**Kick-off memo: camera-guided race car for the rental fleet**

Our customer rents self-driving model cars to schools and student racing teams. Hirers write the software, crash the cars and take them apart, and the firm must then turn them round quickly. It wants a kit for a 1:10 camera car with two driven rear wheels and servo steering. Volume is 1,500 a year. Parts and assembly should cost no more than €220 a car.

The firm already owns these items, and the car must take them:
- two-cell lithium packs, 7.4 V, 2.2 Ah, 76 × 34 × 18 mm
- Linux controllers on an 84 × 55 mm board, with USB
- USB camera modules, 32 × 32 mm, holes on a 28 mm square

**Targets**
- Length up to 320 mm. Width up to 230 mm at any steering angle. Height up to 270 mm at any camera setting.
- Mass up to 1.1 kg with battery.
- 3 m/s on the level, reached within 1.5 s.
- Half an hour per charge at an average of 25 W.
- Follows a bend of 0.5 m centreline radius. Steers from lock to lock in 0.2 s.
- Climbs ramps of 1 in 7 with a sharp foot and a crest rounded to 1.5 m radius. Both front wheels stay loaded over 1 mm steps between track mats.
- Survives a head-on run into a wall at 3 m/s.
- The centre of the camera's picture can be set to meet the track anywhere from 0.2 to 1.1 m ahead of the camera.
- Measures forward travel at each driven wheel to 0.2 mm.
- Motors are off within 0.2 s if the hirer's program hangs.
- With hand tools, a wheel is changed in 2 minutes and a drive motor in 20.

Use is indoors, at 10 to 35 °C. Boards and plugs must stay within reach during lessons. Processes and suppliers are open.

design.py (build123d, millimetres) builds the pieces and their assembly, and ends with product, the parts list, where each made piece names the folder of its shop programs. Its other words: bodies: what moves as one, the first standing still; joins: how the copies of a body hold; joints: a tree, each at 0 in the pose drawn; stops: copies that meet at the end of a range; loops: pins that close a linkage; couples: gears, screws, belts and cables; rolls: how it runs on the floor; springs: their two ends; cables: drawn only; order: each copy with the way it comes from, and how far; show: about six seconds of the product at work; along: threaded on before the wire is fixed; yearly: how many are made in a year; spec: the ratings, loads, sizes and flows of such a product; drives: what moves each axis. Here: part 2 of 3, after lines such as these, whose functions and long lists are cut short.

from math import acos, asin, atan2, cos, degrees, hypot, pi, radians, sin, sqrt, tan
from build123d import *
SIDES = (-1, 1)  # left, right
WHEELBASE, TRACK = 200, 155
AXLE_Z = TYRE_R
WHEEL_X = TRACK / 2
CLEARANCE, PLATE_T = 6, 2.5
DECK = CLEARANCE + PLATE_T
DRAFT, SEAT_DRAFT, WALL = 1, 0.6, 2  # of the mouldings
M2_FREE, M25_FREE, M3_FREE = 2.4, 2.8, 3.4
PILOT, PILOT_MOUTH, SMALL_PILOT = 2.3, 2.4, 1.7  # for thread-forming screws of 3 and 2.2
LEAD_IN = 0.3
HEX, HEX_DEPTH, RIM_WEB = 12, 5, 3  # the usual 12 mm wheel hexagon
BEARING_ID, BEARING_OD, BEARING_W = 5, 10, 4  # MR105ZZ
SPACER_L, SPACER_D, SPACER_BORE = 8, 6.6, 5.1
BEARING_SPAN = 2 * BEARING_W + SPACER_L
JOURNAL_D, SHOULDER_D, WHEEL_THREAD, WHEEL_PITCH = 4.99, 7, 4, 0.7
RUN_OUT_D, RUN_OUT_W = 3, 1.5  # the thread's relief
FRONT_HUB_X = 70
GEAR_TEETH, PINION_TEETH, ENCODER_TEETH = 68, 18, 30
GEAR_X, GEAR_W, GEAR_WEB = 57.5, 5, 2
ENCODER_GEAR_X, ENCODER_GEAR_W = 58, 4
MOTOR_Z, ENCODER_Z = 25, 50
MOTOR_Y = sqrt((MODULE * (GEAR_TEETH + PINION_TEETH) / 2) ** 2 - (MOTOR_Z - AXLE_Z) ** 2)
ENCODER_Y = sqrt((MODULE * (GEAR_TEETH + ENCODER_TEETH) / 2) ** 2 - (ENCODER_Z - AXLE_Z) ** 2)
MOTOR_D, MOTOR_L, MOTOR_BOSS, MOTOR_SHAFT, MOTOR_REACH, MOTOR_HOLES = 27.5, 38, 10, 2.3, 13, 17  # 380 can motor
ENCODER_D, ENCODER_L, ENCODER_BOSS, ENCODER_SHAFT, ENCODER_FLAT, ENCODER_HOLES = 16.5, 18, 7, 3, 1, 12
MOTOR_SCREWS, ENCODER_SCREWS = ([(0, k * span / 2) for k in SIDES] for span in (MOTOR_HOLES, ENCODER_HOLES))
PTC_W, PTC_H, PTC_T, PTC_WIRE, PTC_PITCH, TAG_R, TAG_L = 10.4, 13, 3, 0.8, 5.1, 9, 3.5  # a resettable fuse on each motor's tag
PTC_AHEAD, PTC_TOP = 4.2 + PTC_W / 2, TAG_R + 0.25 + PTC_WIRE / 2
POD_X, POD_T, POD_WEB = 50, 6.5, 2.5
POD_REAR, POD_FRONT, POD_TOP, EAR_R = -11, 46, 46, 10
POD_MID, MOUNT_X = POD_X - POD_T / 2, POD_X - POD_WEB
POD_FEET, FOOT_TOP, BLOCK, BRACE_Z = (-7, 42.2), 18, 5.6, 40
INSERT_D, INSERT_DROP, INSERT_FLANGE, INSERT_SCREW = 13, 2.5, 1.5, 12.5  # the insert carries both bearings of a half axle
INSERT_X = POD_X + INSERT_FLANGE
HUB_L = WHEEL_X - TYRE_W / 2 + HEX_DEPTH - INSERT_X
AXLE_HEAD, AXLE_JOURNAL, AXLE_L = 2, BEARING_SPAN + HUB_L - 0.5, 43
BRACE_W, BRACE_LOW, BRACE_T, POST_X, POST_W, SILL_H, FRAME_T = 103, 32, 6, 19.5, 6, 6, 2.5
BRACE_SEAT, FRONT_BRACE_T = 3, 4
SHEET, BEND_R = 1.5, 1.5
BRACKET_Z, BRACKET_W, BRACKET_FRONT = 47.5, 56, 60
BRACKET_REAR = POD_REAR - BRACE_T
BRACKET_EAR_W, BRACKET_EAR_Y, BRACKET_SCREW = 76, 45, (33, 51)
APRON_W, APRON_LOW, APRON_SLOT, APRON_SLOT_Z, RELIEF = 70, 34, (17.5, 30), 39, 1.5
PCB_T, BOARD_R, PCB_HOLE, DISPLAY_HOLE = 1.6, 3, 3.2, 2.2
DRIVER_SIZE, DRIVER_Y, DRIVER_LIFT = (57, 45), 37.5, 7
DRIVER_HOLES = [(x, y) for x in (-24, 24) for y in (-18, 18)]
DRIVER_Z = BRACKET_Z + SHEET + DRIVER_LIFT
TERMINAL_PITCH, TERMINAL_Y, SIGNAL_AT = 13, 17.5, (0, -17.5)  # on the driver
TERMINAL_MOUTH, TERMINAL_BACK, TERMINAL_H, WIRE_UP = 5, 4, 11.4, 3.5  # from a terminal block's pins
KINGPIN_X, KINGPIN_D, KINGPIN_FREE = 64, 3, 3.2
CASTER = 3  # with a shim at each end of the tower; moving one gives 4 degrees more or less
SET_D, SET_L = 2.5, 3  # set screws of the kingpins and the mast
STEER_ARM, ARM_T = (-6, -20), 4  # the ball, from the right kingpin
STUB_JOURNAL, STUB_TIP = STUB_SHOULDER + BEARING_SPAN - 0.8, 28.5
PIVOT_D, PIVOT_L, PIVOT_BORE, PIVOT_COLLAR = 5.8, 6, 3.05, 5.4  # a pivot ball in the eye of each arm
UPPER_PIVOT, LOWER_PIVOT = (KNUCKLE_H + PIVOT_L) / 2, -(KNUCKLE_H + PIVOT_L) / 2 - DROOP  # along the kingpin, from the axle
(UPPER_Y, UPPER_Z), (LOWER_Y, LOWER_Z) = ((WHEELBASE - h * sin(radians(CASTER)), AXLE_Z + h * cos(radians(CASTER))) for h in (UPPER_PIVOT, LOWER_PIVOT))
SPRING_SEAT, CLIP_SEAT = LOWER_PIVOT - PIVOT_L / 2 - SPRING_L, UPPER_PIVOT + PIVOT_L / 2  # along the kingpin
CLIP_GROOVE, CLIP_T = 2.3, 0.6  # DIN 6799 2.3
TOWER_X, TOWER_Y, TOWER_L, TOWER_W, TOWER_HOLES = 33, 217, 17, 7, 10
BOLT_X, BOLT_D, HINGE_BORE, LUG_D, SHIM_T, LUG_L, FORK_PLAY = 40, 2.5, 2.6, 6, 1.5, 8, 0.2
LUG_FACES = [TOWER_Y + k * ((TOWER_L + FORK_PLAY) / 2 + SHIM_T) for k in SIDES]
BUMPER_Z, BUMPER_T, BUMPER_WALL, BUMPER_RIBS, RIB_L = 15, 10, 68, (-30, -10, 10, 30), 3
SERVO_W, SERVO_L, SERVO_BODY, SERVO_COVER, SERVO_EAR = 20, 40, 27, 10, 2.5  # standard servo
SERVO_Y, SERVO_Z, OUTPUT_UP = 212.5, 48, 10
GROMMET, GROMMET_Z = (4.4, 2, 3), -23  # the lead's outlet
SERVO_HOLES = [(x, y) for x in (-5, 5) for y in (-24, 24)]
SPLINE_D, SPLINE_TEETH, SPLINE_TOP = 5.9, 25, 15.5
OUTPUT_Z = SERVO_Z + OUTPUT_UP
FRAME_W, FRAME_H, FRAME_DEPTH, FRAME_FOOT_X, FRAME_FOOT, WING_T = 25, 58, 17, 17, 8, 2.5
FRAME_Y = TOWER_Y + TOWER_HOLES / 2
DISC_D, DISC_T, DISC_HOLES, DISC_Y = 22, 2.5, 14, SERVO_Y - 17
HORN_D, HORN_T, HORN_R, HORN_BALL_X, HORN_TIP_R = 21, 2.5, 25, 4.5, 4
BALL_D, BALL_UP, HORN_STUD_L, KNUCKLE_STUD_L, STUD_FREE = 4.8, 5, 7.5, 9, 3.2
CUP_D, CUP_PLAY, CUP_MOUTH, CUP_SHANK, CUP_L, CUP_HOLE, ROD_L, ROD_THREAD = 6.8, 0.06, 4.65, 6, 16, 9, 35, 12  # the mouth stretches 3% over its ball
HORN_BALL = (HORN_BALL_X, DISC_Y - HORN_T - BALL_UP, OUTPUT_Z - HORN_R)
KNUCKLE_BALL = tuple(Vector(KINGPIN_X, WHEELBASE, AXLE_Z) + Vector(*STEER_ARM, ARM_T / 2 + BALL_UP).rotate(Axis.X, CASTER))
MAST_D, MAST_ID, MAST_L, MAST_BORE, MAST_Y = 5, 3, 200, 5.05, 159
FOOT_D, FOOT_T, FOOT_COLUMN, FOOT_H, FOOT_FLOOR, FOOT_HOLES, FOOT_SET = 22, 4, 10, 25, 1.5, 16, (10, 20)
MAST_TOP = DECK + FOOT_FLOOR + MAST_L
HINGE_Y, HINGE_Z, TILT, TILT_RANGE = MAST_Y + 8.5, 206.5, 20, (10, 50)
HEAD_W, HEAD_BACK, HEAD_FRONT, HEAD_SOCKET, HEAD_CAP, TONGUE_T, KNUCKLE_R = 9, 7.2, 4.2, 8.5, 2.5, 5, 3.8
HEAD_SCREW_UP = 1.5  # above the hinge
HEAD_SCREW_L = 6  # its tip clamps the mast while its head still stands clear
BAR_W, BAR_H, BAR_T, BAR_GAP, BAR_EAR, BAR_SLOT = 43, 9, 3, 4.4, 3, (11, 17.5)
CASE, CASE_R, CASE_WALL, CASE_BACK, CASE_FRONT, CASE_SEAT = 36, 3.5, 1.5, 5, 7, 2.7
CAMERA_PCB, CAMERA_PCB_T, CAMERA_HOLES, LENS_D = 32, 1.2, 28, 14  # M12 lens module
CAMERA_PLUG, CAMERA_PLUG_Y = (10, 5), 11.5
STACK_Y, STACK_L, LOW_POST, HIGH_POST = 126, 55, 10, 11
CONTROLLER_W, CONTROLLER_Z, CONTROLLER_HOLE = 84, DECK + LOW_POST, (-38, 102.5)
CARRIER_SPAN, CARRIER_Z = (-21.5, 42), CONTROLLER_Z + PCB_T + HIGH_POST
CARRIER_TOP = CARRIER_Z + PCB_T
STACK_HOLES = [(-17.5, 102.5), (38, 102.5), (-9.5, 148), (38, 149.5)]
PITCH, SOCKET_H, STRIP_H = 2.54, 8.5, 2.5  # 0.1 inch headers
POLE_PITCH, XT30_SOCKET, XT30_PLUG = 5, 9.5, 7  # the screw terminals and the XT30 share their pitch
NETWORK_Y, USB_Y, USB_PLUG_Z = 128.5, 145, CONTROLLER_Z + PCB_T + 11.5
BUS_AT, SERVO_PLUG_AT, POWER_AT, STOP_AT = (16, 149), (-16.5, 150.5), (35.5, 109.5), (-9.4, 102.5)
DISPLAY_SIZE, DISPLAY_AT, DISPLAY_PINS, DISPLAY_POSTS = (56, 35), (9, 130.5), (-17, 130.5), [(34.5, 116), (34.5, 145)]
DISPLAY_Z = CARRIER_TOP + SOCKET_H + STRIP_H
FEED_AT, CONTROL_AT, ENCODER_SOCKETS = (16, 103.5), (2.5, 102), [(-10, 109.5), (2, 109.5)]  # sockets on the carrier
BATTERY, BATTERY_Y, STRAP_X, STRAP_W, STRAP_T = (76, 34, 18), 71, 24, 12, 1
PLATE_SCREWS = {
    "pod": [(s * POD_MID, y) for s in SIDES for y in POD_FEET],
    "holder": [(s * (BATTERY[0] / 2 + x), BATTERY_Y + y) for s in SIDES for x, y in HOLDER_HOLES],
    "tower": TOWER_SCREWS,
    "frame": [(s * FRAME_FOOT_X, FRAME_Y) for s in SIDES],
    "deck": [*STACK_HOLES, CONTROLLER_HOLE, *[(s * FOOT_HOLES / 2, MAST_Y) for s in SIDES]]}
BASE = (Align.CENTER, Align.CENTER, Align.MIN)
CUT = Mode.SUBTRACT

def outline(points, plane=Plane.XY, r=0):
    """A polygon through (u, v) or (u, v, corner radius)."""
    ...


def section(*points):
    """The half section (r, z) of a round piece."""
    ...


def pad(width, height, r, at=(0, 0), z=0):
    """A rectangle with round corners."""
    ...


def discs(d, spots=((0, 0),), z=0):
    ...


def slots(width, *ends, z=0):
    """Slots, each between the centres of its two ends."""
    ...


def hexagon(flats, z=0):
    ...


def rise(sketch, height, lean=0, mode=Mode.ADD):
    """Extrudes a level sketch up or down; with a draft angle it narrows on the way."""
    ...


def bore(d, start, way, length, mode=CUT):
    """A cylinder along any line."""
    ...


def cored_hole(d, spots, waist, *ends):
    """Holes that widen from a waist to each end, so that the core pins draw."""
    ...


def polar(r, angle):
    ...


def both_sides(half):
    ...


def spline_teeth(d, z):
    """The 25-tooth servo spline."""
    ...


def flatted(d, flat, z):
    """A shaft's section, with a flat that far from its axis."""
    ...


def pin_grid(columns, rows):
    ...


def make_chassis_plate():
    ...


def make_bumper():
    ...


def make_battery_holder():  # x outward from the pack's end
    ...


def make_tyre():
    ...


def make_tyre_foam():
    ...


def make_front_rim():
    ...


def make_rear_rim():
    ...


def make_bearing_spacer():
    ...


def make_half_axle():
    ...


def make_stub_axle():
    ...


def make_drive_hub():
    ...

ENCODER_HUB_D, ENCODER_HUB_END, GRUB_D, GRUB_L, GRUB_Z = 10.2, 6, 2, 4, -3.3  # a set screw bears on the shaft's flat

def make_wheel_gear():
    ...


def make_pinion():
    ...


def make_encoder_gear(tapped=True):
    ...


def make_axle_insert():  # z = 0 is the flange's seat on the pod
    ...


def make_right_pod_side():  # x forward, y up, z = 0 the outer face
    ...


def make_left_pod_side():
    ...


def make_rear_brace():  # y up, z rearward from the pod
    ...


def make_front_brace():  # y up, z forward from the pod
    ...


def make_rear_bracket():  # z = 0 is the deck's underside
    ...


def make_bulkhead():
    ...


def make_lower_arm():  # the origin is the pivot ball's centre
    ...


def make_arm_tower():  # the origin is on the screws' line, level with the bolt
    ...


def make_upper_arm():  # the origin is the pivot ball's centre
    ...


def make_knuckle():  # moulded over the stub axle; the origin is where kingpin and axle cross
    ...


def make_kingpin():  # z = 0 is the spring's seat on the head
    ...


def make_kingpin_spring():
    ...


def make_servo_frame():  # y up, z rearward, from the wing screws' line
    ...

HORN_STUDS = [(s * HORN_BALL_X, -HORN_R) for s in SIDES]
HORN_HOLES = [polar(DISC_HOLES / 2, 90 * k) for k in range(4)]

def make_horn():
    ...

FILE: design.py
def make_ball_cup():  # the origin is the ball's centre; the mouth looks down, the shank along x
    socket, mouth = (BALL_D + CUP_PLAY) / 2, CUP_MOUTH / 2
    lip = sqrt(socket ** 2 - mouth ** 2)
    with BuildPart() as cup:
        revolve(section((0, -lip - 0.6), (CUP_D / 2 - 0.2, -lip - 0.6), (CUP_D / 2, 0), (CUP_D / 2 - 0.1, socket + 1, 2.8), (0, socket + 1)), Axis.Z)
        revolve(outline([(2, 0), (2, 1.2), (CUP_L - CUP_HOLE - 1, CUP_SHANK / 2 - 0.6), (CUP_L - CUP_HOLE + 1, CUP_SHANK / 2), (CUP_L, CUP_SHANK / 2), (CUP_L, 0)]), Axis.X)
        Sphere(socket, mode=CUT)
        revolve(section((0, -lip), (mouth, -lip), (mouth + 0.8, -lip - 1.5), (0, -lip - 1.5)), Axis.Z, mode=CUT)
        bore(PILOT, (CUP_L, 0, 0), (-1, 0, 0), CUP_HOLE)
    return cup.part


# ================================================================ mast and camera
FOOT_PROFILE = [(FOOT_COLUMN / 2 - 0.4, FOOT_H), (FOOT_COLUMN / 2, FOOT_H - 0.4), (FOOT_COLUMN / 2, FOOT_T), (FOOT_D / 2 - 0.4, FOOT_T), (FOOT_D / 2, FOOT_T - 0.4), (FOOT_D / 2, 0)]


def make_mast_foot():
    with BuildPart() as foot:
        revolve(section((0, 0), (0, FOOT_FLOOR), (MAST_BORE / 2, FOOT_FLOOR), (MAST_BORE / 2, FOOT_H), *FOOT_PROFILE), Axis.Z)
        rise(discs(3, [(s * FOOT_HOLES / 2, 0) for s in SIDES]), FOOT_T, mode=CUT)
        for z in FOOT_SET:
            bore(SET_D, (0, 0, z), (1, 0, 0), FOOT_COLUMN)
    return foot.part


# The mast head's socket and the hole of its locking screw: diameter, start, way in, depth
HEAD_PINS = [(MAST_D + 0.15, (MAST_Y - HINGE_Y, MAST_TOP - HEAD_SOCKET - HINGE_Z, 0), (0, 1, 0), HEAD_SOCKET),
             (2, (MAST_Y - HEAD_BACK - HINGE_Y, HEAD_SCREW_UP, 0), (1, 0, 0), HEAD_BACK - MAST_D / 2 + 0.3)]


def make_mast_head():  # x forward, y up, z along the hinge
    mast, top = MAST_Y - HINGE_Y, MAST_TOP - HINGE_Z
    body = pad(HEAD_BACK + HEAD_FRONT, HEAD_SOCKET + HEAD_CAP, 2, (mast + (HEAD_FRONT - HEAD_BACK) / 2, top + (HEAD_CAP - HEAD_SOCKET) / 2))
    stop = lambda tilt, up: polar(hypot(BAR_GAP, up), degrees(atan2(up, BAR_GAP)) - tilt)  # a corner that the bar meets at that tilt
    tongue = outline([(-5, KNUCKLE_R), stop(TILT_RANGE[0], 4.2), *[polar(BAR_GAP - 0.3, -t) + (3,) for t in TILT_RANGE], stop(TILT_RANGE[1], -4.2), (-5, -KNUCKLE_R)])
    with BuildPart() as head:
        for face in SIDES:
            rise(body, face * HEAD_W / 2, DRAFT)
        fillet([e for f in head.faces().filter_by(Axis.Z) for e in f.edges()], 1.5)
        for face in SIDES:
            rise(tongue, face * TONGUE_T / 2, DRAFT)
        Cylinder(M25_FREE / 2, TONGUE_T, mode=CUT)
        for hole in HEAD_PINS:
            bore(*hole)
    return head.part


def make_camera_bar():  # y up, z rearward from the camera's back
    hinge = BAR_T + BAR_GAP
    with BuildSketch(Plane.YZ) as ear:
        with Locations((0, hinge)):
            Circle(KNUCKLE_R)
        Polygon((-KNUCKLE_R - 0.4, BAR_T), (KNUCKLE_R + 0.4, BAR_T), (KNUCKLE_R, hinge), (-KNUCKLE_R, hinge), align=None)
    lean = 2 * BAR_GAP * tan(radians(SEAT_DRAFT))
    with BuildPart() as bar:
        for side in SIDES:
            rise(pad(BAR_EAR + lean, 2 * BAR_H, 0, (side * (TONGUE_T + BAR_EAR) / 2, 0), BAR_T), 2 * BAR_GAP, SEAT_DRAFT)
        extrude(ear.sketch, BAR_W / 2, both=True, mode=Mode.INTERSECT)
        rise(pad(BAR_W, BAR_H, 2), BAR_T, DRAFT)
        rise(slots(M2_FREE, *[((s * BAR_SLOT[0], 0), (s * BAR_SLOT[1], 0)) for s in SIDES]), BAR_T, mode=CUT)
        bore(M25_FREE, (-BAR_W / 2, 0, hinge), (1, 0, 0), BAR_W)
    return bar.part


UPPER_CORNERS = [(s * CAMERA_HOLES / 2, CAMERA_HOLES / 2) for s in SIDES]
LOWER_CORNERS = [(x, -y) for x, y in UPPER_CORNERS]


def camera_shell(depth):
    """Adds a shell whose rim lies on z = 0, with corner pads for the camera's board."""
    room = CASE - 2 * CASE_WALL
    wall, boss = room / 2 - 0.2, CAMERA_HOLES / 2 - 3.3
    hollow = outline(both_sides([(boss, -wall, 0.5), (boss, -boss, 2.5), (wall, -boss, 0.5), (wall, boss, 0.5), (boss, boss, 2.5), (boss, wall, 0.5)]))
    with BuildPart() as block:
        rise(pad(CASE, CASE, CASE_R), depth, DRAFT)
        fillet(block.faces().sort_by(Axis.Z)[-1].edges(), 0.8)
    add(block.part)
    rise(pad(room, room, CASE_R - CASE_WALL), CAMERA_PCB_T / 2, DRAFT, CUT)
    rise(hollow, depth - CASE_WALL, DRAFT, CUT)
    cored_hole(M2_FREE - 0.1, LOWER_CORNERS, depth, 0)


def make_camera_back():
    with BuildPart() as shell:
        camera_shell(CASE_BACK)
        rise(discs(M2_FREE, UPPER_CORNERS), CASE_BACK, mode=CUT)
        rise(discs(4.6, UPPER_CORNERS, CASE_BACK), CASE_SEAT - CASE_BACK, DRAFT, CUT)
        rise(pad(CAMERA_PLUG[0] + 0.6, CAMERA_PLUG[1] + 0.6, 0.4, (0, CAMERA_PLUG_Y), CASE_BACK), -CASE_WALL, DRAFT, CUT)
    return shell.part


def make_camera_front():
    with BuildPart() as shell:
        camera_shell(CASE_FRONT)
        rise(discs(SMALL_PILOT + 0.1, UPPER_CORNERS), CASE_FRONT, SEAT_DRAFT, CUT)
        rise(discs(LENS_D + 1, z=CASE_FRONT), -CASE_WALL, DRAFT, CUT)
    return shell.part


# ================================================================ circuit boards
def make_driver_board():
    with BuildPart() as board:
        rise(pad(*DRIVER_SIZE, BOARD_R), PCB_T)
        rise(discs(PCB_HOLE, DRIVER_HOLES), PCB_T, mode=CUT)
    return board.part


CARRIER_SIZE, CARRIER_AT = (CARRIER_SPAN[1] - CARRIER_SPAN[0], STACK_L), (sum(CARRIER_SPAN) / 2, STACK_Y)


def make_carrier_board():
    with BuildPart() as board:
        rise(pad(*CARRIER_SIZE, BOARD_R, CARRIER_AT), PCB_T)
        rise(discs(PCB_HOLE, STACK_HOLES), PCB_T, mode=CUT)
        rise(discs(DISPLAY_HOLE, DISPLAY_POSTS), PCB_T, mode=CUT)
        rise(discs(1.8, [(POWER_AT[0] + k * POLE_PITCH / 2, POWER_AT[1]) for k in SIDES]), PCB_T, mode=CUT)  # the XT30's pins
    return board.part


# ================================================================ bought units
def make_motor():  # z = 0 is the face
    with BuildPart() as motor:
        revolve(section((0, 2.5), (MOTOR_BOSS / 2, 2.5), (MOTOR_BOSS / 2, 0), (MOTOR_D / 2, 0, 1), (MOTOR_D / 2, -6), (MOTOR_D / 2 + 0.5, -6), (MOTOR_D / 2 + 0.5, -26),
                        (MOTOR_D / 2, -26), (MOTOR_D / 2, -MOTOR_L, 0.6), (4, -MOTOR_L), (4, -MOTOR_L - 2), (0, -MOTOR_L - 2)), Axis.Z)
        rise(discs(18, z=-5), -28, mode=CUT)
        rise(discs(MOTOR_SHAFT + 0.04, z=2.5), -MOTOR_L - 3.5, mode=CUT)
        rise(discs(2.5, MOTOR_SCREWS), -4, mode=CUT)
        for k in SIDES:
            rise(pad(3, 0.5, 0, (0, k * TAG_R), -MOTOR_L), -TAG_L)  # solder tags
            rise(pad(9, 4, 0, (0, k * MOTOR_D / 2), -28), -3, mode=CUT)  # cooling slots
    return motor.part


def make_motor_rotor():
    with BuildPart() as rotor:
        rise(discs(MOTOR_SHAFT, z=-MOTOR_L - 0.9), MOTOR_L + 0.9 + MOTOR_REACH)
        rise(pad(1, 3, 0, (MOTOR_SHAFT / 2 + 0.2, 0), MOTOR_REACH), -9.5, mode=CUT)
        rise(discs(17.2, z=-7), -18)
        rise(discs(6, z=-5.1), -27.8)
    return rotor.part


def make_motor_protector():  # z = 0 lies on the motor's end cap; one leg is bent over to the upper tag
    near, far, mid = PTC_AHEAD - PTC_PITCH / 2, PTC_AHEAD + PTC_PITCH / 2, -PTC_T / 2
    with BuildPart() as protector:
        rise(pad(PTC_W, PTC_H, 1.5, (PTC_AHEAD, 0)), -PTC_T)
        for x in (near, far):
            bore(PTC_WIRE, (x, 0, mid), (0, 1, 0), PTC_TOP + PTC_WIRE, Mode.ADD)
        bore(PTC_WIRE - 0.02, (near, PTC_TOP - 0.02, mid), (-1, 0, 0), near + 1.5, Mode.ADD)
    return protector.part


def make_encoder():  # z = 0 is the face
    with BuildPart() as encoder:
        revolve(section((0, 2), (ENCODER_BOSS / 2, 2), (ENCODER_BOSS / 2, 0), (ENCODER_D / 2, 0), (ENCODER_D / 2, -ENCODER_L, 0.8), (0, -ENCODER_L)), Axis.Z)
        rise(discs(ENCODER_SHAFT + 0.04, z=2), -12, mode=CUT)
        rise(discs(9, z=-8), -2.2, mode=CUT)
        rise(discs(2, ENCODER_SCREWS), -5, mode=CUT)
        rise(discs(ENCODER_D, z=2 - ENCODER_L) - discs(ENCODER_D - 0.6, z=2 - ENCODER_L), 0.4, mode=CUT)  # the end cap's seam
    return encoder.part


def make_encoder_shaft():
    shoulder = ENCODER_GEAR_X - MOUNT_X - ENCODER_HUB_END
    with BuildPart() as shaft:
        rise(discs(ENCODER_SHAFT, z=-9), 9 + shoulder)
        rise(flatted(ENCODER_SHAFT, ENCODER_FLAT, shoulder), ENCODER_HUB_END + ENCODER_GEAR_W / 2)
        rise(discs(8.4, z=-8.1), -2)
    return shaft.part


def make_servo():  # z = 0 is the ears' seat; y runs along the case, toward the output
    with BuildPart() as servo:
        rise(pad(SERVO_W, SERVO_L, 1.5, z=-SERVO_BODY), SERVO_BODY + SERVO_COVER - 2.5)
        rise(pad(SERVO_W, SERVO_L, 1.5, z=SERVO_COVER - 2.5), 2.5, 20)
        rise(pad(SERVO_W - 1.5, 54.5, 1.5), SERVO_EAR)
        extrude(outline([(-26, SERVO_EAR), (26, SERVO_EAR), (SERVO_L / 2, SERVO_EAR + 2.5), (-SERVO_L / 2, SERVO_EAR + 2.5)], Plane.YZ), 0.7, both=True)
        rise(discs(13, [(0, OUTPUT_UP)], SERVO_COVER), 1.5)
        for z in (GROMMET_Z, SERVO_EAR + 3):  # the seams of the case
            rise(pad(SERVO_W, SERVO_L, 1.5, z=z) - pad(SERVO_W - 0.5, SERVO_L - 0.5, 1.25, z=z), 0.3, mode=CUT)
        rise(pad(GROMMET[0], 2 * GROMMET[1], 0.5, (0, SERVO_L / 2), GROMMET_Z - GROMMET[2] / 2), GROMMET[2])
        rise(discs(4.2, SERVO_HOLES), SERVO_EAR, mode=CUT)
        rise(discs(SPLINE_D + 0.1, [(0, OUTPUT_UP)], SERVO_COVER + 1.5), -7, mode=CUT)
        rise(discs(12, [(0, OUTPUT_UP)], SERVO_COVER - 3), -3, mode=CUT)
    return servo.part


def make_servo_output():
    with BuildPart() as output:
        rise(discs(11.6, z=SERVO_COVER - 3.1), -2.8)
        rise(discs(SPLINE_D, z=SERVO_COVER - 3.1), 5)
        rise(spline_teeth(SPLINE_D, SERVO_COVER + 1.9), SPLINE_TOP - SERVO_COVER - 1.9)
        rise(discs(3, z=SPLINE_TOP), -6, mode=CUT)
    return output.part


def make_servo_disc():  # z = 0 is the face that carries the horn
    floor = SERVO_Y - DISC_Y - SPLINE_TOP
    with BuildPart() as disc:
        rise(discs(DISC_D), -DISC_T)
        rise(discs(9), -floor - 3.4)
        rise(spline_teeth(SPLINE_D + 0.04, -floor), -4, mode=CUT)
        rise(discs(3.2), -floor, mode=CUT)
        rise(discs(2.5, HORN_HOLES), -DISC_T, mode=CUT)
    return disc.part


def make_ball_stud(length):
    with BuildPart() as stud:
        rise(discs(3), -length)
        rise(hexagon(5), 1.5)
        rise(discs(2.4), BALL_UP)
        with Locations((0, 0, BALL_UP)):
            Sphere(BALL_D / 2)
    return stud.part


def make_pivot_ball():  # its collars seat the spring, the knuckle and the clip
    end, hole, neck = PIVOT_L / 2, PIVOT_BORE / 2, 2.1
    half = [(hole, end - LEAD_IN), (hole + LEAD_IN, end), (PIVOT_COLLAR / 2, end), (PIVOT_COLLAR / 2, end - 0.6), (neck, end - 0.6)]
    with BuildPart() as ball:
        Sphere(PIVOT_D / 2)
        Cylinder(neck, 2 * PIVOT_D, mode=CUT)
        revolve(section(*half, *[(r, -z) for r, z in reversed(half)]), Axis.Z)
    return ball.part


def make_caster_shim():  # a clip that snaps onto the hinge bolt
    with BuildPart() as shim:
        rise(discs(LUG_D), SHIM_T)
        rise(discs(BOLT_D), SHIM_T, mode=CUT)
        rise(outline(both_sides([(1.05, 0), (1.05, -1), (1.9, -LUG_D / 2)])), SHIM_T, mode=CUT)
    return shim.part


def make_tie_rod():  # a turnbuckle, with spanner flats in the middle
    with BuildPart() as rod:
        rise(discs(3), ROD_L)
        for k in SIDES:
            rise(pad(1, 3, 0, (k * 1.75, 0), ROD_L / 2 - 2), 4, mode=CUT)
    return rod.part


def make_outer_ring():
    bore_r, rim, out = SHOULDER_D / 2 + 0.05, BEARING_OD / 2 - 0.7, BEARING_OD / 2
    with BuildPart() as ring:
        revolve(section((bore_r, 0.3), (rim, 0.3), (rim, 0), (out, 0), (out, BEARING_W), (rim, BEARING_W), (rim, BEARING_W - 0.3), (bore_r, BEARING_W - 0.3)), Axis.Z)
    return ring.part


def make_camera_module():  # the board lies about z = 0, the lens looks along z
    with BuildPart() as module:
        rise(pad(CAMERA_PCB, CAMERA_PCB, 2, z=-CAMERA_PCB_T / 2), CAMERA_PCB_T)
        rise(discs(M2_FREE, UPPER_CORNERS + LOWER_CORNERS, -1), 2, mode=CUT)
        rise(pad(16, 16, 1), 4)
        revolve(section((0, 0), (LENS_D / 2, 0), (LENS_D / 2, 11), (6, 11), (6, 14), (LENS_D / 2, 14), (LENS_D / 2, 18), (5.5, 18), (3, 16.5), (0, 17)), Axis.Z)
    return module.part


def make_controller():
    header = (-36, 109.5)
    with BuildPart() as board:
        rise(pad(CONTROLLER_W, STACK_L, BOARD_R, (0, STACK_Y)), PCB_T)
        rise(discs(PCB_HOLE, [*STACK_HOLES, CONTROLLER_HOLE]), PCB_T, mode=CUT)
        for size, at, high in (((13, 13), (6, 126), 1.4), ((8, 13), (21, 126), 1.2), ((7, 7), (-12, 128), 1), ((14, 14), (33, 124), 1.9), ((11, 11), (-23, 112), 2.2), ((4 * PITCH, 2 * PITCH), header, STRIP_H)):
            rise(pad(*size, 0, at, PCB_T), high)  # processor, memory, network chip, card holder, radio, debug header
        rise(Pos(*header) * discs(0.8, pin_grid(4, 2), PCB_T + STRIP_H), 6)
    return board.part


def make_network_socket():  # the mouth looks along -x
    with BuildPart() as socket:
        Box(21, 16, 13.5, align=(Align.MIN, Align.CENTER, Align.MIN))
        rise(pad(28, 11.8, 0, z=4), 7.5, mode=CUT)
        rise(pad(28, 6, 0, z=1.5), 3, mode=CUT)
        for k in SIDES:  # spring fingers of the shield
            rise(pad(7, 1.6, 0, (5, k * 3.5), 13.5), 0.4)
            rise(pad(8, 0.6, 0, (6, k * 8.1), 7), 1.8)
    return socket.part


def make_usb_socket():
    with BuildPart() as socket:
        Box(19, 14.5, 15.5, align=(Align.MIN, Align.CENTER, Align.MIN))
        for z in (USB_PLUG_Z - CONTROLLER_Z - PCB_T, 3.5):
            rise(pad(18, 12, 0, z=z - 2.25), 4.5, mode=CUT)
        for k in SIDES:  # spring fingers of the shield
            rise(pad(5, 1.6, 0, (3.5, k * 3.2), 15.5), 0.3)
    return socket.part


def make_usb_plug():  # USB type A, on the camera's lead
    with BuildPart() as plug:
        rise(pad(17, 15, 2, (-10.5, 0), -3.5), 7)
        fillet(plug.edges().group_by(Axis.Z)[0] + plug.edges().group_by(Axis.Z)[-1], 1.2)
        rise(pad(12, 12.04, 0, (3, 0), -2.25), 4.5)  # the socket's side springs press on it
        bore(5, (-18, 0, 0), (-1, 0, 0), 4, Mode.ADD)
    return plug.part


def make_display_board():
    with BuildPart() as board:
        rise(pad(*DISPLAY_SIZE, 1.5, DISPLAY_AT), PCB_T)
        rise(discs(DISPLAY_HOLE, DISPLAY_POSTS), PCB_T, mode=CUT)
        rise(Pos(*DISPLAY_PINS) * discs(1.6, pin_grid(1, 8), PCB_T), 0.9, 25)  # the header's solder joints
    return board.part


def make_display_panel():  # 1.8 inch diagonal: 35 x 28
    with BuildPart() as panel:
        rise(pad(46, DISPLAY_SIZE[1] - 0.5, 0.5), 2.5)
        rise(pad(36, 29, 0, (-2, 0), 2.5), -0.3, mode=CUT)
    return panel.part


def make_pin_strip(columns, rows):
    with BuildPart() as strip:
        rise(pad(columns * PITCH, rows * PITCH, 0), STRIP_H)
        rise(discs(0.8, pin_grid(columns, rows), STRIP_H), 6)
    return strip.part


def make_pin_socket(columns, rows, height=SOCKET_H):
    with BuildPart() as socket:
        rise(pad(columns * PITCH, rows * PITCH, 0), height)
        rise(discs(0.8, pin_grid(columns, rows), height), -6.5, mode=CUT)
    return socket.part


def make_terminal():  # two poles at 5.0; the wires enter from +y
    front, back, top = TERMINAL_MOUTH, -TERMINAL_BACK, TERMINAL_H
    with BuildPart() as block:
        extrude(outline([(back, 0), (front, 0), (front, top - 4), (2.6, top), (-2.4, top), (back, top - 3.5)], Plane.YZ), POLE_PITCH, both=True)
        for x in (-POLE_PITCH / 2, POLE_PITCH / 2):
            rise(discs(3.4, [(x, 0)], top), -1.5, mode=CUT)
            rise(pad(2.8, 0.6, 0, (x, 0), top - 1.5), -0.6, mode=CUT)
            bore(3, (x, front, WIRE_UP), (0, -1, 0), front)
    return block.part


def make_side_socket():  # JST PH, six poles; the mouth looks along -y
    with BuildPart() as socket:
        rise(pad(14, 7.6, 0.3), 4.8)
        rise(pad(12.8, 10, 0, (0, -4), 0.6), 3.6, mode=CUT)
        for k in range(6):
            rise(pad(1.2, 4, 0, (2 * k - 5, -1.8), 0.6), 3.6)
    return socket.part


def make_side_plug():  # JST PH, six poles, as it sits in that socket
    with BuildPart() as plug:
        rise(pad(12.84, 6.2, 0, (0, -2.7), 0.6), 3.6)  # its side pips press on the socket
        for k in range(6):
            rise(pad(1.2, 5, 0, (2 * k - 5, -1.3), 0.6), 3.6, mode=CUT)
    return plug.part


def make_top_socket(poles):  # JST PH, drawn in one with its plug
    with BuildPart() as socket:
        rise(pad(2 * poles + 1.9, 4.5, 0.3), 6)
        rise(pad(2 * poles + 1.2, 3.4, 0.3, z=6), 2)
    return socket.part


def xt30(grow, z):
    return outline([(-5.1 - grow, -2.6 - grow, 0.5), (5.1 + grow, -2.6 - grow, 2 + grow / 2), (5.1 + grow, 2.6 + grow, 2 + grow / 2), (-5.1 - grow, 2.6 + grow, 0.5)], Plane.XY.offset(z))


def make_power_socket():
    with BuildPart() as socket:
        rise(xt30(0, 0), XT30_SOCKET)
        rise(xt30(-0.7, XT30_SOCKET), -5.5, mode=CUT)
    return socket.part


def make_power_plug():
    with BuildPart() as plug:
        rise(xt30(0, 0), XT30_PLUG)
        rise(xt30(-0.7, 0), -5.5)
    return plug.part


def make_block(width, length, height, r=0.4):
    with BuildPart() as block:
        Box(width, length, height, align=BASE)
        fillet(block.edges(), r)
    return block.part


def make_battery_strap():
    _, length, high = BATTERY
    loop = lambda grow, r: outline([(k * (length / 2 + grow), z, r) for k, z in ((-1, STRAP_T - PLATE_T - grow), (1, STRAP_T - PLATE_T - grow), (1, high + grow), (-1, high + grow))], Plane.YZ)
    with BuildPart() as strap:
        extrude(loop(STRAP_T, 1.4), STRAP_W / 2, both=True)
        extrude(loop(0, 0.4), STRAP_W / 2, both=True, mode=CUT)
    return strap.part


# ================================================================ standard parts
HEADS = {2: (4, 1.6), 2.2: (4.2, 1.8), 2.5: (5, 2.1), 2.9: (5.5, 2.4), 3: (5.6, 2.4)}  # pan heads: across, high


def make_tube(outside, inside, length):
    with BuildPart() as tube:
        Cylinder(outside / 2, length, align=BASE)
        if inside:
            Cylinder(inside / 2, length, align=BASE, mode=CUT)
    return tube.part


def make_pan_screw(d, length, pointed=False):
    across, high = HEADS[d]
    tip = [(0.1 * d, -length), (d / 2, 0.8 * d - length)] if pointed else [(0.38 * d, -length), (d / 2, 0.12 * d - length)]
    with BuildPart() as screw:
        revolve(section((0, -length), *tip, (d / 2, 0), (across / 2, 0), (across / 2, high, 0.55 * high), (0, high)), Axis.Z)
        for size in ((d, 0.22 * d), (0.22 * d, d)):
            rise(pad(*size, 0, z=high), -0.55 * high, mode=CUT)
    return screw.part


def make_cap_screw(d, length, across, key):
    with BuildPart() as screw:
        revolve(section((0, -length), (0.38 * d, -length), (d / 2, 0.12 * d - length), (d / 2, 0), (across / 2, 0), (across / 2, d, 0.2), (0, d)), Axis.Z)
        rise(hexagon(key, d), -0.55 * d, mode=CUT)
    return screw.part


def make_sunk_screw(length):
    with BuildPart() as screw:
        revolve(section((0, -length), (1.2, -length), (1.5, 0.3 - length), (1.5, -1.86), (3.36, 0), (0, 0)), Axis.Z)
        rise(hexagon(2), -1.3, mode=CUT)
    return screw.part


def make_set_screw(d, length):
    with BuildPart() as screw:
        revolve(section((0, -length), (0.38 * d, -length), (d / 2, 0.12 * d - length), (d / 2, 0), (0, 0)), Axis.Z)
        rise(hexagon(d / 2), -1.2, mode=CUT)
    return screw.part


def make_nut(d, flats, high, collar=0):
    with BuildPart() as nut:
        rise(hexagon(flats), high)
        revolve(section((0, 0), (flats / 2, 0), (0.6 * flats, 0.08 * flats), (0.6 * flats, high - 0.08 * flats), (flats / 2, high), (0, high)), Axis.Z, mode=Mode.INTERSECT)
        if collar:
            revolve(section((0, high), (0.47 * flats, high), (0.47 * flats, high + collar, 0.5), (0, high + collar)), Axis.Z)
        rise(discs(d), high + collar, mode=CUT)
    return nut.part


def make_standoff(d, flats, length, stud=0):
    with BuildPart() as post:
        rise(hexagon(flats), length)
        rise(discs(d, z=length), -6 if stud else -length, mode=CUT)
        if stud:
            rise(discs(d), -stud)
    return post.part


def make_e_clip():
    with BuildPart() as clip:
        rise(discs(6), CLIP_T)
        rise(discs(CLIP_GROOVE), CLIP_T, mode=CUT)
        rise(outline([(0, -0.97), (1, -0.97), (3.2, -1.4), (3.2, 1.4), (1, 0.97), (0, 0.97)]), CLIP_T, mode=CUT)
    return clip.part


# ================================================================ places
def outward(side, x, y, z):
    """z points out to that side of the car, y up."""
    return Location(Plane((side * x, y, z), (0, side, 0), (side, 0, 0)))


def rearward(x, y, z):
    return Location(Plane((x, y, z), (1, 0, 0), (0, -1, 0)))


def forward(x, y, z):
    return Location(Plane((x, y, z), (-1, 0, 0), (0, 1, 0)))


def downward(x, y, z):
    return Pos(x, y, z) * Rot(X=180)


def on_kingpin(side, up=0):
    """z runs along that kingpin, this far above the axle."""
    return Pos(side * KINGPIN_X, WHEELBASE, AXLE_Z) * Rot(X=CASTER) * Pos(Z=up)


def turned_over(side):
    return Rot(Y=0 if side > 0 else 180)


def on_stub(side, out=0):
    """z runs outward along that stub axle, y along its kingpin."""
    return on_kingpin(side) * outward(side, out, 0, 0)


def in_mesh(side, y, z, teeth, x=GEAR_X):
    """A gear with an even number of teeth that stands with a gap toward a tooth of the wheel gear."""
    line = degrees(atan2(z - AXLE_Z, side * y))
    return outward(side, x, y, z) * Rot(Z=line + 180 / teeth + line * GEAR_TEETH / teeth)


def sided(side, point):
    return Vector(side * point[0], *point[1:])


def on_ball(side, ball, other, stud):
    """At that ball, with x toward the rod's other ball and z as near to the stud as that allows."""
    along = (sided(side, other) - sided(side, ball)).normalized()
    return Location(Plane(sided(side, ball), along, Vector(stud) - along * along.dot(Vector(stud))))


ROD_SPAN = (Vector(KNUCKLE_BALL) - Vector(HORN_BALL)).length
WHEELS = [(side, y) for y in (0, WHEELBASE) for side in SIDES]
BEARINGS = [outward(side, x + k * (BEARING_W + SPACER_L), y, AXLE_Z) for (side, y), x in zip(WHEELS, [INSERT_X - BEARING_SPAN] * 2 + [FRONT_HUB_X] * 2) for k in (0, 1)]
GRUBS = {side: in_mesh(side, ENCODER_Y, ENCODER_Z, ENCODER_TEETH, ENCODER_GEAR_X) * Pos(ENCODER_FLAT + GRUB_L, 0, GRUB_Z) * Rot(Y=90) for side in SIDES}
BAR = Pos(0, HINGE_Y, HINGE_Z) * Rot(X=-TILT) * rearward(0, BAR_T + BAR_GAP, 0)
CAMERA = BAR * Pos(0, CAMERA_HOLES / 2, -CASE_BACK)
DRIVER = Pos(0, DRIVER_Y, DRIVER_Z)
SIGNAL = DRIVER * Pos(*SIGNAL_AT, PCB_T)
KINGPIN_AXIS = Vector(0, 0, 1).rotate(Axis.X, CASTER)
HORN = rearward(0, DISC_Y, OUTPUT_Z)
HINGE_HALF = TONGUE_T / 2 + BAR_EAR

if __name__ == "__main__":
    tyre, foam, front_rim, rear_rim = make_tyre(), make_tyre_foam(), make_front_rim(), make_rear_rim()
    outer_ring, inner_ring, spacer = make_outer_ring(), make_tube(SHOULDER_D, BEARING_ID, BEARING_W), make_bearing_spacer()
    insert, half_axle, hub, protector = make_axle_insert(), make_half_axle(), make_drive_hub(), make_motor_protector()
    wheel_gear, pinion, encoder_gear = make_wheel_gear(), make_pinion(), make_encoder_gear()
    motor, rotor, encoder, encoder_shaft = make_motor(), make_motor_rotor(), make_encoder(), make_encoder_shaft()
    lower_arm, upper_arm, tower, knuckle = make_lower_arm(), make_upper_arm(), make_arm_tower(), make_knuckle()
    kingpin, spring, clip, stub_axle = make_kingpin(), make_kingpin_spring(), make_e_clip(), make_stub_axle()
    horn_stud, knuckle_stud = make_ball_stud(HORN_STUD_L), make_ball_stud(KNUCKLE_STUD_L)
    cup, rod, shim, pivot_ball = make_ball_cup(), make_tie_rod(), make_caster_shim(), make_pivot_ball()
    terminal, encoder_socket, strap, holder = make_terminal(), make_top_socket(4), make_battery_strap(), make_battery_holder()
    low_post, high_post, display_post = make_standoff(3, 4.7, LOW_POST), make_standoff(3, 4.7, HIGH_POST, 5), make_standoff(2, 3.5, SOCKET_H + STRIP_H)
    driver_spacer = make_tube(7, 3.2, DRIVER_LIFT)
    sunk = {length: make_sunk_screw(length) for length in (6, 10, 20, 25)}
    tapping, small_tapping, case_screw = (make_pan_screw(*size, True) for size in ((2.9, 9.5), (2.2, 6.5), (2.2, 9.5)))
    m2x6, m2x20, m25x5, m3x5, m3x16 = (make_pan_screw(*size) for size in ((2, 6), (2, 20), (2.5, 5), (3, 5), (3, 16)))
    arm_bolt, set_screw, grub = make_cap_screw(BOLT_D, 40, 4.5, 2), make_set_screw(SET_D, SET_L), make_set_screw(GRUB_D, GRUB_L)
    wheel_nut, lock_nut, m3_nut, m2_nut = make_nut(4, 7, 3.2, 1.8), make_nut(2.5, 5, 2, 0.75), make_nut(3, 5.5, 2.4, 1.6), make_nut(2, 4, 1.6, 0.6)
    under_plate = lambda group: [downward(x, y, CLEARANCE + 0.04) for x, y in PLATE_SCREWS[group]]

    assembly = Compound(children=[
        Pos(Z=CLEARANCE) * make_chassis_plate(),  # Chassis plate-1

        Pos(Z=BUMPER_Z) * make_bumper(),  # Bumper-1
        outward(-1, POD_X, 0, 0) * make_left_pod_side(),  # Left pod side-1
        outward(1, POD_X, 0, 0) * make_right_pod_side(),  # Right pod side-1
        rearward(0, POD_REAR, 0) * make_rear_brace(),  # Rear brace-1
        forward(0, POD_FRONT, 0) * make_front_brace(),  # Front brace-1
        *[place * sunk[10] for place in under_plate("pod")],  # Pod screw
        *[rearward(s * POD_MID, POD_REAR - BRACE_SEAT, BRACE_Z) * tapping for s in SIDES],  # Tapping screw
        *[forward(s * POD_MID, POD_FRONT + BRACE_SEAT, BRACE_Z) * tapping for s in SIDES],  # Tapping screw
        *[outward(s, POD_X, 0, AXLE_Z) * insert for s in SIDES],  # Axle insert
        *[outward(s, INSERT_X, 0, AXLE_Z - INSERT_SCREW) * small_tapping for s in SIDES],  # Small tapping screw
        *[place * outer_ring for place in BEARINGS],  # Bearing outer ring
        *[place * inner_ring for place in BEARINGS],  # Bearing inner ring
        *[place * Pos(Z=BEARING_W) * spacer for place in BEARINGS[::2]],  # Bearing spacer
        *[outward(s, INSERT_X - BEARING_SPAN, 0, AXLE_Z) * half_axle for s in SIDES],  # Half axle
        *[outward(s, INSERT_X, 0, AXLE_Z) * hub for s in SIDES],  # Drive hub
        *[outward(s, GEAR_X, 0, AXLE_Z) * wheel_gear for s in SIDES],  # Wheel gear
        *[outward(s, MOUNT_X, MOTOR_Y, MOTOR_Z) * motor for s in SIDES],  # Motor
        *[outward(s, MOUNT_X, MOTOR_Y, MOTOR_Z) * rotor for s in SIDES],  # Motor rotor
        *[outward(1, s * (MOUNT_X - MOTOR_L - PTC_T / 2) + PTC_T / 2, MOTOR_Y, MOTOR_Z) * protector for s in SIDES],  # Motor protector
        *[in_mesh(s, MOTOR_Y, MOTOR_Z, PINION_TEETH) * pinion for s in SIDES],  # Pinion
        *[outward(s, POD_X, MOTOR_Y, MOTOR_Z) * Pos(*at) * m25x5 for s in SIDES for at in MOTOR_SCREWS],  # Screw M2.5x5
        *[outward(s, MOUNT_X, ENCODER_Y, ENCODER_Z) * encoder for s in SIDES],  # Encoder
        *[in_mesh(s, ENCODER_Y, ENCODER_Z, ENCODER_TEETH, MOUNT_X) * encoder_shaft for s in SIDES],  # Encoder shaft
        *[in_mesh(s, ENCODER_Y, ENCODER_Z, ENCODER_TEETH, ENCODER_GEAR_X) * encoder_gear for s in SIDES],  # Encoder gear
        *[place * grub for place in GRUBS.values()],  # Gear set screw
        *[outward(s, POD_X, ENCODER_Y, ENCODER_Z) * Pos(*at) * m2x6 for s in SIDES for at in ENCODER_SCREWS],  # Screw M2x6

        *[outward(s, WHEEL_X, 0, AXLE_Z) * rear_rim for s in SIDES],  # Rear rim
        *[outward(s, WHEEL_X, WHEELBASE, AXLE_Z) * front_rim for s in SIDES],  # Front rim
        *[outward(1, s * WHEEL_X, y, AXLE_Z) * tyre for s, y in WHEELS],  # Tyre
        *[outward(s, WHEEL_X, y, AXLE_Z) * foam for s, y in WHEELS],  # Tyre foam
        *[outward(s, INSERT_X + HUB_L + RIM_WEB, 0, AXLE_Z) * wheel_nut for s in SIDES],  # Wheel nut
        *[outward(s, FRONT_HUB_X + BEARING_SPAN, WHEELBASE, AXLE_Z) * wheel_nut for s in SIDES],  # Wheel nut

        Pos(Z=DECK) * make_bulkhead(),  # Bulkhead-1
        *[Pos(s * KINGPIN_X, LOWER_Y, LOWER_Z) * turned_over(s) * lower_arm for s in SIDES],  # Lower arm
        *[Pos(s * TOWER_X, TOWER_Y, UPPER_Z) * Rot(Z=90 - 90 * s) * tower for s in SIDES],  # Arm tower
        *[place * sunk[25] for place in under_plate("tower")],  # Tower screw
        *[Pos(s * KINGPIN_X, UPPER_Y, UPPER_Z) * turned_over(s) * upper_arm for s in SIDES],  # Upper arm
        *[on_kingpin(s, up) * pivot_ball for s in SIDES for up in (LOWER_PIVOT, UPPER_PIVOT)],  # Pivot ball
        *[forward(s * BOLT_X, y, UPPER_Z) * shim for s in SIDES for y in (LUG_FACES[0], LUG_FACES[1] - SHIM_T)],  # Caster shim
        *[rearward(s * BOLT_X, LUG_FACES[0] - LUG_L, UPPER_Z) * arm_bolt for s in SIDES],  # Arm bolt
        *[forward(s * BOLT_X, LUG_FACES[1] + LUG_L, UPPER_Z) * lock_nut for s in SIDES],  # Lock nut
        *[on_kingpin(s) * turned_over(s) * knuckle for s in SIDES],  # Knuckle
        *[on_stub(s) * stub_axle for s in SIDES],  # Stub axle
        *[on_kingpin(s, SPRING_SEAT) * kingpin for s in SIDES],  # Kingpin
        *[on_stub(s, -KINGPIN_D / 2 - SET_L) * Rot(X=180) * set_screw for s in SIDES],  # Set screw
        *[on_kingpin(s, SPRING_SEAT) * spring for s in SIDES],  # Kingpin spring
        *[on_kingpin(s, CLIP_SEAT) * Rot(Z=90) * clip for s in SIDES],  # E-clip

        rearward(0, FRAME_Y, SERVO_Z) * make_servo_frame(),  # Servo frame-1
        *[place * sunk[20] for place in under_plate("frame")],  # Frame screw
        *[Pos(s * TOWER_X, FRAME_Y, UPPER_Z + WING_T) * tapping for s in SIDES],  # Tapping screw
        rearward(0, SERVO_Y, SERVO_Z) * make_servo(),  # Servo-1
        rearward(0, SERVO_Y, OUTPUT_Z) * make_servo_output(),  # Servo output-1
        *[rearward(x, SERVO_Y - SERVO_EAR, SERVO_Z + z) * tapping for x, z in SERVO_HOLES],  # Tapping screw
        HORN * make_servo_disc(),  # Servo disc-1
        HORN * make_horn(),  # Horn-1
        HORN * m3x5,  # Screw M3x5
        *[HORN * Pos(x, y, HORN_T) * m25x5 for x, y in HORN_HOLES[::2]],  # Screw M2.5x5
        *[HORN * Pos(x, y, HORN_T) * horn_stud for x, y in HORN_STUDS],  # Horn ball stud
        *[on_kingpin(s, ARM_T / 2) * Pos(sided(s, STEER_ARM)) * knuckle_stud for s in SIDES],  # Knuckle ball stud
        *[on_kingpin(s, -ARM_T / 2) * downward(*sided(s, STEER_ARM)) * m3_nut for s in SIDES],  # Lock nut M3
        *[HORN * downward(x, y, 0) * m3_nut for x, y in HORN_STUDS],  # Lock nut M3
        *[on_ball(s, HORN_BALL, KNUCKLE_BALL, (0, -1, 0)) * cup for s in SIDES],  # Ball cup
        *[on_ball(s, KNUCKLE_BALL, HORN_BALL, KINGPIN_AXIS) * cup for s in SIDES],  # Ball cup
        *[on_ball(s, HORN_BALL, KNUCKLE_BALL, (0, -1, 0)) * Pos(X=(ROD_SPAN - ROD_L) / 2) * Rot(Y=90) * rod for s in SIDES],  # Tie rod

        Pos(0, MAST_Y, DECK) * make_mast_foot(),  # Mast foot-1
        Pos(0, MAST_Y, DECK + FOOT_FLOOR) * make_tube(MAST_D, MAST_ID, MAST_L),  # Mast-1
        *[outward(1, MAST_D / 2 + SET_L, MAST_Y, DECK + z) * set_screw for z in FOOT_SET],  # Set screw
        outward(1, 0, HINGE_Y, HINGE_Z) * make_mast_head(),  # Mast head-1
        rearward(0, MAST_Y - MAST_D / 2 - HEAD_SCREW_L, HINGE_Z + HEAD_SCREW_UP) * make_pan_screw(2.5, HEAD_SCREW_L),  # Head screw-1
        BAR * make_camera_bar(),  # Camera bar-1
        outward(-1, HINGE_HALF, HINGE_Y, HINGE_Z) * make_pan_screw(2.5, 16),  # Tilt screw-1
        outward(1, HINGE_HALF, HINGE_Y, HINGE_Z) * lock_nut,  # Lock nut
        CAMERA * make_camera_back(),  # Camera back-1
        CAMERA * Rot(Y=180) * make_camera_front(),  # Camera front-1
        CAMERA * Rot(Y=180) * make_camera_module(),  # Camera module-1
        CAMERA * Pos(0, CAMERA_PLUG_Y, CAMERA_PCB_T / 2) * make_block(*CAMERA_PLUG, 8),  # Camera plug-1
        *[CAMERA * Pos(x, y, CASE_SEAT) * case_screw for x, y in UPPER_CORNERS],  # Case screw
        *[CAMERA * downward(x, y, -CASE_FRONT) * m2x20 for x, y in LOWER_CORNERS],  # Camera screw
        *[CAMERA * Pos(x, y, CASE_BACK + BAR_T) * m2_nut for x, y in LOWER_CORNERS],  # Camera nut

        *[Pos(x, y, DECK) * low_post for x, y in (*STACK_HOLES, CONTROLLER_HOLE)],  # Lower standoff
        *[place * sunk[6] for place in under_plate("deck")],  # Deck screw
        Pos(Z=CONTROLLER_Z) * make_controller(),  # Controller-1
        Pos(-CONTROLLER_W / 2 - 1.5, NETWORK_Y, CONTROLLER_Z + PCB_T) * make_network_socket(),  # Network socket-1
        Pos(-CONTROLLER_W / 2 - 1.5, USB_Y, CONTROLLER_Z + PCB_T) * make_usb_socket(),  # USB socket-1
        Pos(-CONTROLLER_W / 2 - 1.5, USB_Y, USB_PLUG_Z) * make_usb_plug(),  # USB plug-1
        Pos(*BUS_AT, CONTROLLER_Z + PCB_T) * make_pin_strip(10, 2),  # Controller header-1
        *[Pos(x, y, CONTROLLER_Z + PCB_T) * high_post for x, y in STACK_HOLES],  # Upper standoff
        Pos(*CONTROLLER_HOLE, CONTROLLER_Z + PCB_T) * m3x5,  # Screw M3x5
        Pos(Z=CARRIER_Z) * make_carrier_board(),  # Carrier board-1
        *[Pos(x, y, CARRIER_TOP) * m3x5 for x, y in STACK_HOLES],  # Screw M3x5
        downward(*BUS_AT, CARRIER_Z) * make_pin_socket(10, 2),  # Bus socket-1
        Pos(*DISPLAY_PINS, CARRIER_TOP) * make_pin_socket(1, 8),  # Display socket-1
        Pos(*SERVO_PLUG_AT, CARRIER_TOP) * make_pin_strip(3, 1),  # Servo header-1
        downward(*SERVO_PLUG_AT, CARRIER_TOP + STRIP_H + 14) * make_pin_socket(3, 1, 14),  # Servo plug-1
        Pos(*STOP_AT, CARRIER_TOP) * make_pin_strip(3, 1),  # Stop header-1
        Pos(*POWER_AT, CARRIER_TOP) * make_power_socket(),  # Power socket-1
        Pos(*POWER_AT, CARRIER_TOP + XT30_SOCKET) * make_power_plug(),  # Power plug-1
        Pos(*FEED_AT, CARRIER_TOP) * Rot(Z=180) * terminal,  # Feed terminal-1
        Pos(*CONTROL_AT, CARRIER_TOP) * make_top_socket(6),  # Control socket-1
        *[Pos(x, y, CARRIER_TOP) * encoder_socket for x, y in ENCODER_SOCKETS],  # Encoder socket
        *[Pos(x, y, CARRIER_TOP) * display_post for x, y in DISPLAY_POSTS],  # Display standoff
        *[downward(x, y, CARRIER_Z) * m2x6 for x, y in DISPLAY_POSTS],  # Screw M2x6
        Pos(Z=DISPLAY_Z) * make_display_board(),  # Display board-1
        Pos(DISPLAY_AT[0] - 0.5, DISPLAY_AT[1], DISPLAY_Z + PCB_T) * make_display_panel(),  # Display panel-1
        Pos(DISPLAY_AT[0] + 24.25, DISPLAY_AT[1], DISPLAY_Z + PCB_T) * make_block(3.5, 22, 1.6, 0.7),  # Display ribbon-1
        downward(*DISPLAY_PINS, DISPLAY_Z) * make_pin_strip(1, 8),  # Display header-1
        *[Pos(x, y, DISPLAY_Z + PCB_T) * m2x6 for x, y in DISPLAY_POSTS],  # Screw M2x6
        *[Pos(s * BATTERY[0] / 2, BATTERY_Y, DECK) * Rot(Z=90 - 90 * s) * holder for s in SIDES],  # Battery holder
        *[place * sunk[10] for place in under_plate("holder")],  # Holder screw
        Pos(0, BATTERY_Y, DECK) * make_block(*BATTERY, 2),  # Battery-1
        *[Pos(s * STRAP_X, BATTERY_Y, DECK) * strap for s in SIDES],  # Battery strap

        Pos(Z=BRACKET_Z) * make_rear_bracket(),  # Rear bracket-1
        *[rearward(s * POST_X, BRACKET_REAR - SHEET, APRON_SLOT_Z) * small_tapping for s in SIDES],  # Small tapping screw
        *[Pos(s * BRACKET_SCREW[0], BRACKET_SCREW[1], BRACKET_Z + SHEET) * tapping for s in SIDES],  # Tapping screw
        DRIVER * make_driver_board(),  # Driver board-1
        *[DRIVER * Pos(s * TERMINAL_PITCH, TERMINAL_Y, PCB_T) * terminal for s in SIDES],  # Motor terminal
        DRIVER * Pos(0, TERMINAL_Y, PCB_T) * terminal,  # Supply terminal-1
        SIGNAL * make_side_socket(),  # Signal socket-1
        SIGNAL * make_side_plug(),  # Control plug-1
        *[DRIVER * Pos(x, y, -DRIVER_LIFT) * driver_spacer for x, y in DRIVER_HOLES],  # Driver spacer
        *[DRIVER * Pos(x, y, PCB_T) * m3x16 for x, y in DRIVER_HOLES],  # Driver screw
        *[DRIVER * downward(x, y, -DRIVER_LIFT - SHEET) * m3_nut for x, y in DRIVER_HOLES],  # Lock nut M3
    ])


# ================================================================ the product
NAMES = {-1: "left", 1: "right"}
X, Y, Z = Vector(1, 0, 0), Vector(0, 1, 0), Vector(0, 0, 1)
BACK = Vector(0, -cos(radians(TILT)), sin(radians(TILT)))  # out of the camera's back


def copies(piece, *numbers):
    return [f"{piece}-{n}" for n in numbers]


def each(side, *pieces):
    """That side's copy of pieces that come as a pair."""
    return [f"{piece}-{SIDES.index(side) + 1}" for piece in pieces]


def wheel_number(side, front):
    return 2 * front + SIDES.index(side) + 1


def rings(which, side, front):
    n = 2 * wheel_number(side, front)
    return copies(f"Bearing {which} ring", n - 1, n)


def on_wheel(side, front, *pieces):
    return [f"{piece}-{wheel_number(side, front)}" for piece in pieces]


def cups(side):
    return copies("Ball cup", SIDES.index(side) + 1, SIDES.index(side) + 3)


def two(piece, side, first=1):
    n = first + 2 * SIDES.index(side)
    return copies(piece, n, n + 1)


def made(folder, material, finish, **more):
    return {"folder": folder, "material": material, "finish": finish, **more}


def bought(name, finish, material, grams, **more):
    return {"bought": name, "finish": finish, "material": material, "grams": grams, **more}


def thread(d, pitch, start, end, male=False):
    return {"male": male, "d": d, "pitch": pitch, "from": start, "to": end}


def forming_screw(length):
    return bought(f"countersunk thread-forming screw M3x{length}", "blackened steel", "steel", round(0.25 + 0.045 * length, 1), threads=[thread(3, -0.5, [0, 0, -1.86], [0, 0, -length], True)])


def standoff(d, pitch, length):
    return [thread(d, pitch, [0, 0, 0], [0, 0, length])]


NYLON, BLACK, STEEL = "PA6-GF30", "black plastic", "free-cutting steel 11SMnPb30"
ARM_NYLON = "PA6"  # unfilled, so that an eye stretches over its pivot ball
MOTOR = "RS-380 brushed DC motor 7.2 V 15000 rpm 11 mNm, with suppression capacitors"
ENCODER = "mini incremental encoder 1024 lines with direction output 3.3 V"
SERVO = "digital standard servo 6 V 0.6 Nm with potentiometer, 25T spline"
BEARING = "ball bearing MR105ZZ 5x10x4"
CONTROLLER = "Linux single-board computer 5 V 2 W with Ethernet and USB"
DISPLAY = "1.8 inch colour TFT display module 3.3 V SPI"
LENS = "USB global-shutter camera module 32 x 32 with M12 lens, 5 V 0.7 W"
TERMINAL = "screw terminal block PT 1,5/2-5,0-H, 2 poles 5.0 mm, 17.5 A"
AXLE_THREAD = lambda journal, tip: [thread(WHEEL_THREAD, WHEEL_PITCH, [0, 0, tip], [0, 0, journal + RUN_OUT_W], True)]

PIECES = {
    "Chassis plate": made("chassis_plate", "phenolic laminate", "#1b1b1d plastic"),
    "Bumper": made("bumper", "foam", "black foam"),  # firm closed-cell EVA
    **{name: made(name.lower().replace(" ", "_"), NYLON, BLACK) for name in (
        "Left pod side", "Right pod side", "Rear brace", "Front brace", "Axle insert", "Bulkhead", "Arm tower", "Knuckle", "Servo frame", "Battery holder")},
    "Lower arm": made("lower_arm", ARM_NYLON, BLACK),
    "Upper arm": made("upper_arm", ARM_NYLON, BLACK),
    "Wheel gear": made("wheel_gear", "acetal (POM)", BLACK),
    "Encoder gear": made("encoder_gear", "acetal (POM)", BLACK),
    "Ball cup": made("ball_cup", "acetal (POM)", BLACK),
    "Pinion": made("pinion", "brass C360", "brass"),
    "Half axle": made("half_axle", STEEL, "blackened steel", threads=AXLE_THREAD(AXLE_JOURNAL, AXLE_L)),
    "Stub axle": made("stub_axle", STEEL, "blackened steel", threads=AXLE_THREAD(STUB_JOURNAL, STUB_TIP)),
    "Bearing spacer": made("bearing_spacer", "aluminium 6061-T6", "aluminium"),
    "Drive hub": made("drive_hub", "aluminium 6061-T6", "aluminium"),
    "Kingpin": made("kingpin", "stainless steel 303", "stainless steel"),
    "Kingpin spring": made("kingpin_spring", "spring steel", "steel"),
    "Rear rim": made("rear_rim", "PA6", "#f5142d plastic"),
    "Front rim": made("front_rim", "PA6", "#f5142d plastic"),
    "Tyre": made("tyre", "rubber NR", "black rubber"),
    "Tyre foam": made("tyre_foam", "foam", "grey foam"),
    "Horn": made("horn", "aluminium 6061-T6", "#d81e2c anodised aluminium"),
    "Rear bracket": made("rear_bracket", "aluminium 5052-H32", "#0a78d2 anodised aluminium"),
    "Mast foot": made("mast_foot", "aluminium 6061-T6", "black anodised aluminium"),
    "Mast head": made("mast_head", "PA6", "#0f50d2 plastic"),
    "Camera bar": made("camera_bar", "PA6", "#0f50d2 plastic"),
    "Camera back": made("camera_back", "ABS", BLACK),
    "Camera front": made("camera_front", "ABS", BLACK),
    "Driver board": made("driver_board", "FR4", BLACK),
    "Carrier board": made("carrier_board", "FR4", BLACK),

    "Motor": bought(MOTOR, "zinc steel", "steel", 52, threads=[thread(2.5, 0.45, [*at, 0], [*at, -4]) for at in MOTOR_SCREWS]),
    "Motor rotor": bought(MOTOR, "steel", "steel", 20),
    "Motor protector": bought("PTC resettable fuse RHEF450, holds 4.5 A, trips at 7.8 A", "#c8a028 plastic", "epoxy", 0.9),
    "Encoder": bought(ENCODER, "#dc281e paint", "aluminium", 11, threads=[thread(2, 0.4, [*at, 0], [*at, -5]) for at in ENCODER_SCREWS]),
    "Encoder shaft": bought(ENCODER, "steel", "steel", 2),
    "Servo": bought(SERVO, BLACK, "PA6", 41),
    "Servo output": bought(SERVO, "brass", "brass", 3, threads=[thread(3, 0.5, [0, 0, SPLINE_TOP], [0, 0, SPLINE_TOP - 6])]),
    "Servo disc": bought("aluminium servo disc 25T, holes on 14", "aluminium", "aluminium", 2.2, threads=[thread(2.5, 0.45, [x, y, 0], [x, y, -DISC_T]) for x, y in HORN_HOLES]),
    "Bearing outer ring": bought(BEARING, "steel", "steel", 0.8),
    "Bearing inner ring": bought(BEARING, "steel", "steel", 0.5),
    "Horn ball stud": bought("ball stud 4.8 mm M3x7.5", "brass", "steel", 1.1, threads=[thread(3, 0.5, [0, 0, 0], [0, 0, -HORN_STUD_L], True)]),
    "Knuckle ball stud": bought("ball stud 4.8 mm M3x9", "brass", "steel", 1.2, threads=[thread(3, 0.5, [0, 0, 0], [0, 0, -KNUCKLE_STUD_L], True)]),
    "Tie rod": bought("turnbuckle 3x35, right- and left-hand forming threads", "blackened steel", "steel", 1.6,
                      threads=[thread(3, -0.5, [0, 0, end], [0, 0, abs(end - ROD_THREAD)], True) for end in (0, ROD_L)]),
    "Caster shim": bought("snap-on caster clip 2.5x6x1.5", "yellow plastic", "PA6", 0.04),
    "Pivot ball": bought("pivot ball 5.8 mm with collars, for a 3 mm kingpin", "black plastic", "acetal (POM)", 0.1),
    "Mast": bought("carbon fibre tube 5x3x200", "#202022 plastic", "carbon fibre", 3.9),
    "Camera module": bought(LENS, BLACK, "FR4", 12),
    "Camera plug": bought(LENS, "white plastic", "PA6", 0.5),
    "Controller": bought(CONTROLLER, BLACK, "FR4", 24),
    "Network socket": bought(CONTROLLER, "nickel", "steel", 5),
    "USB socket": bought(CONTROLLER, "nickel", "steel", 5),
    "Controller header": bought(CONTROLLER, BLACK, "PA6", 1),
    "USB plug": bought("USB-A plug on the camera lead", BLACK, "PVC", 5),
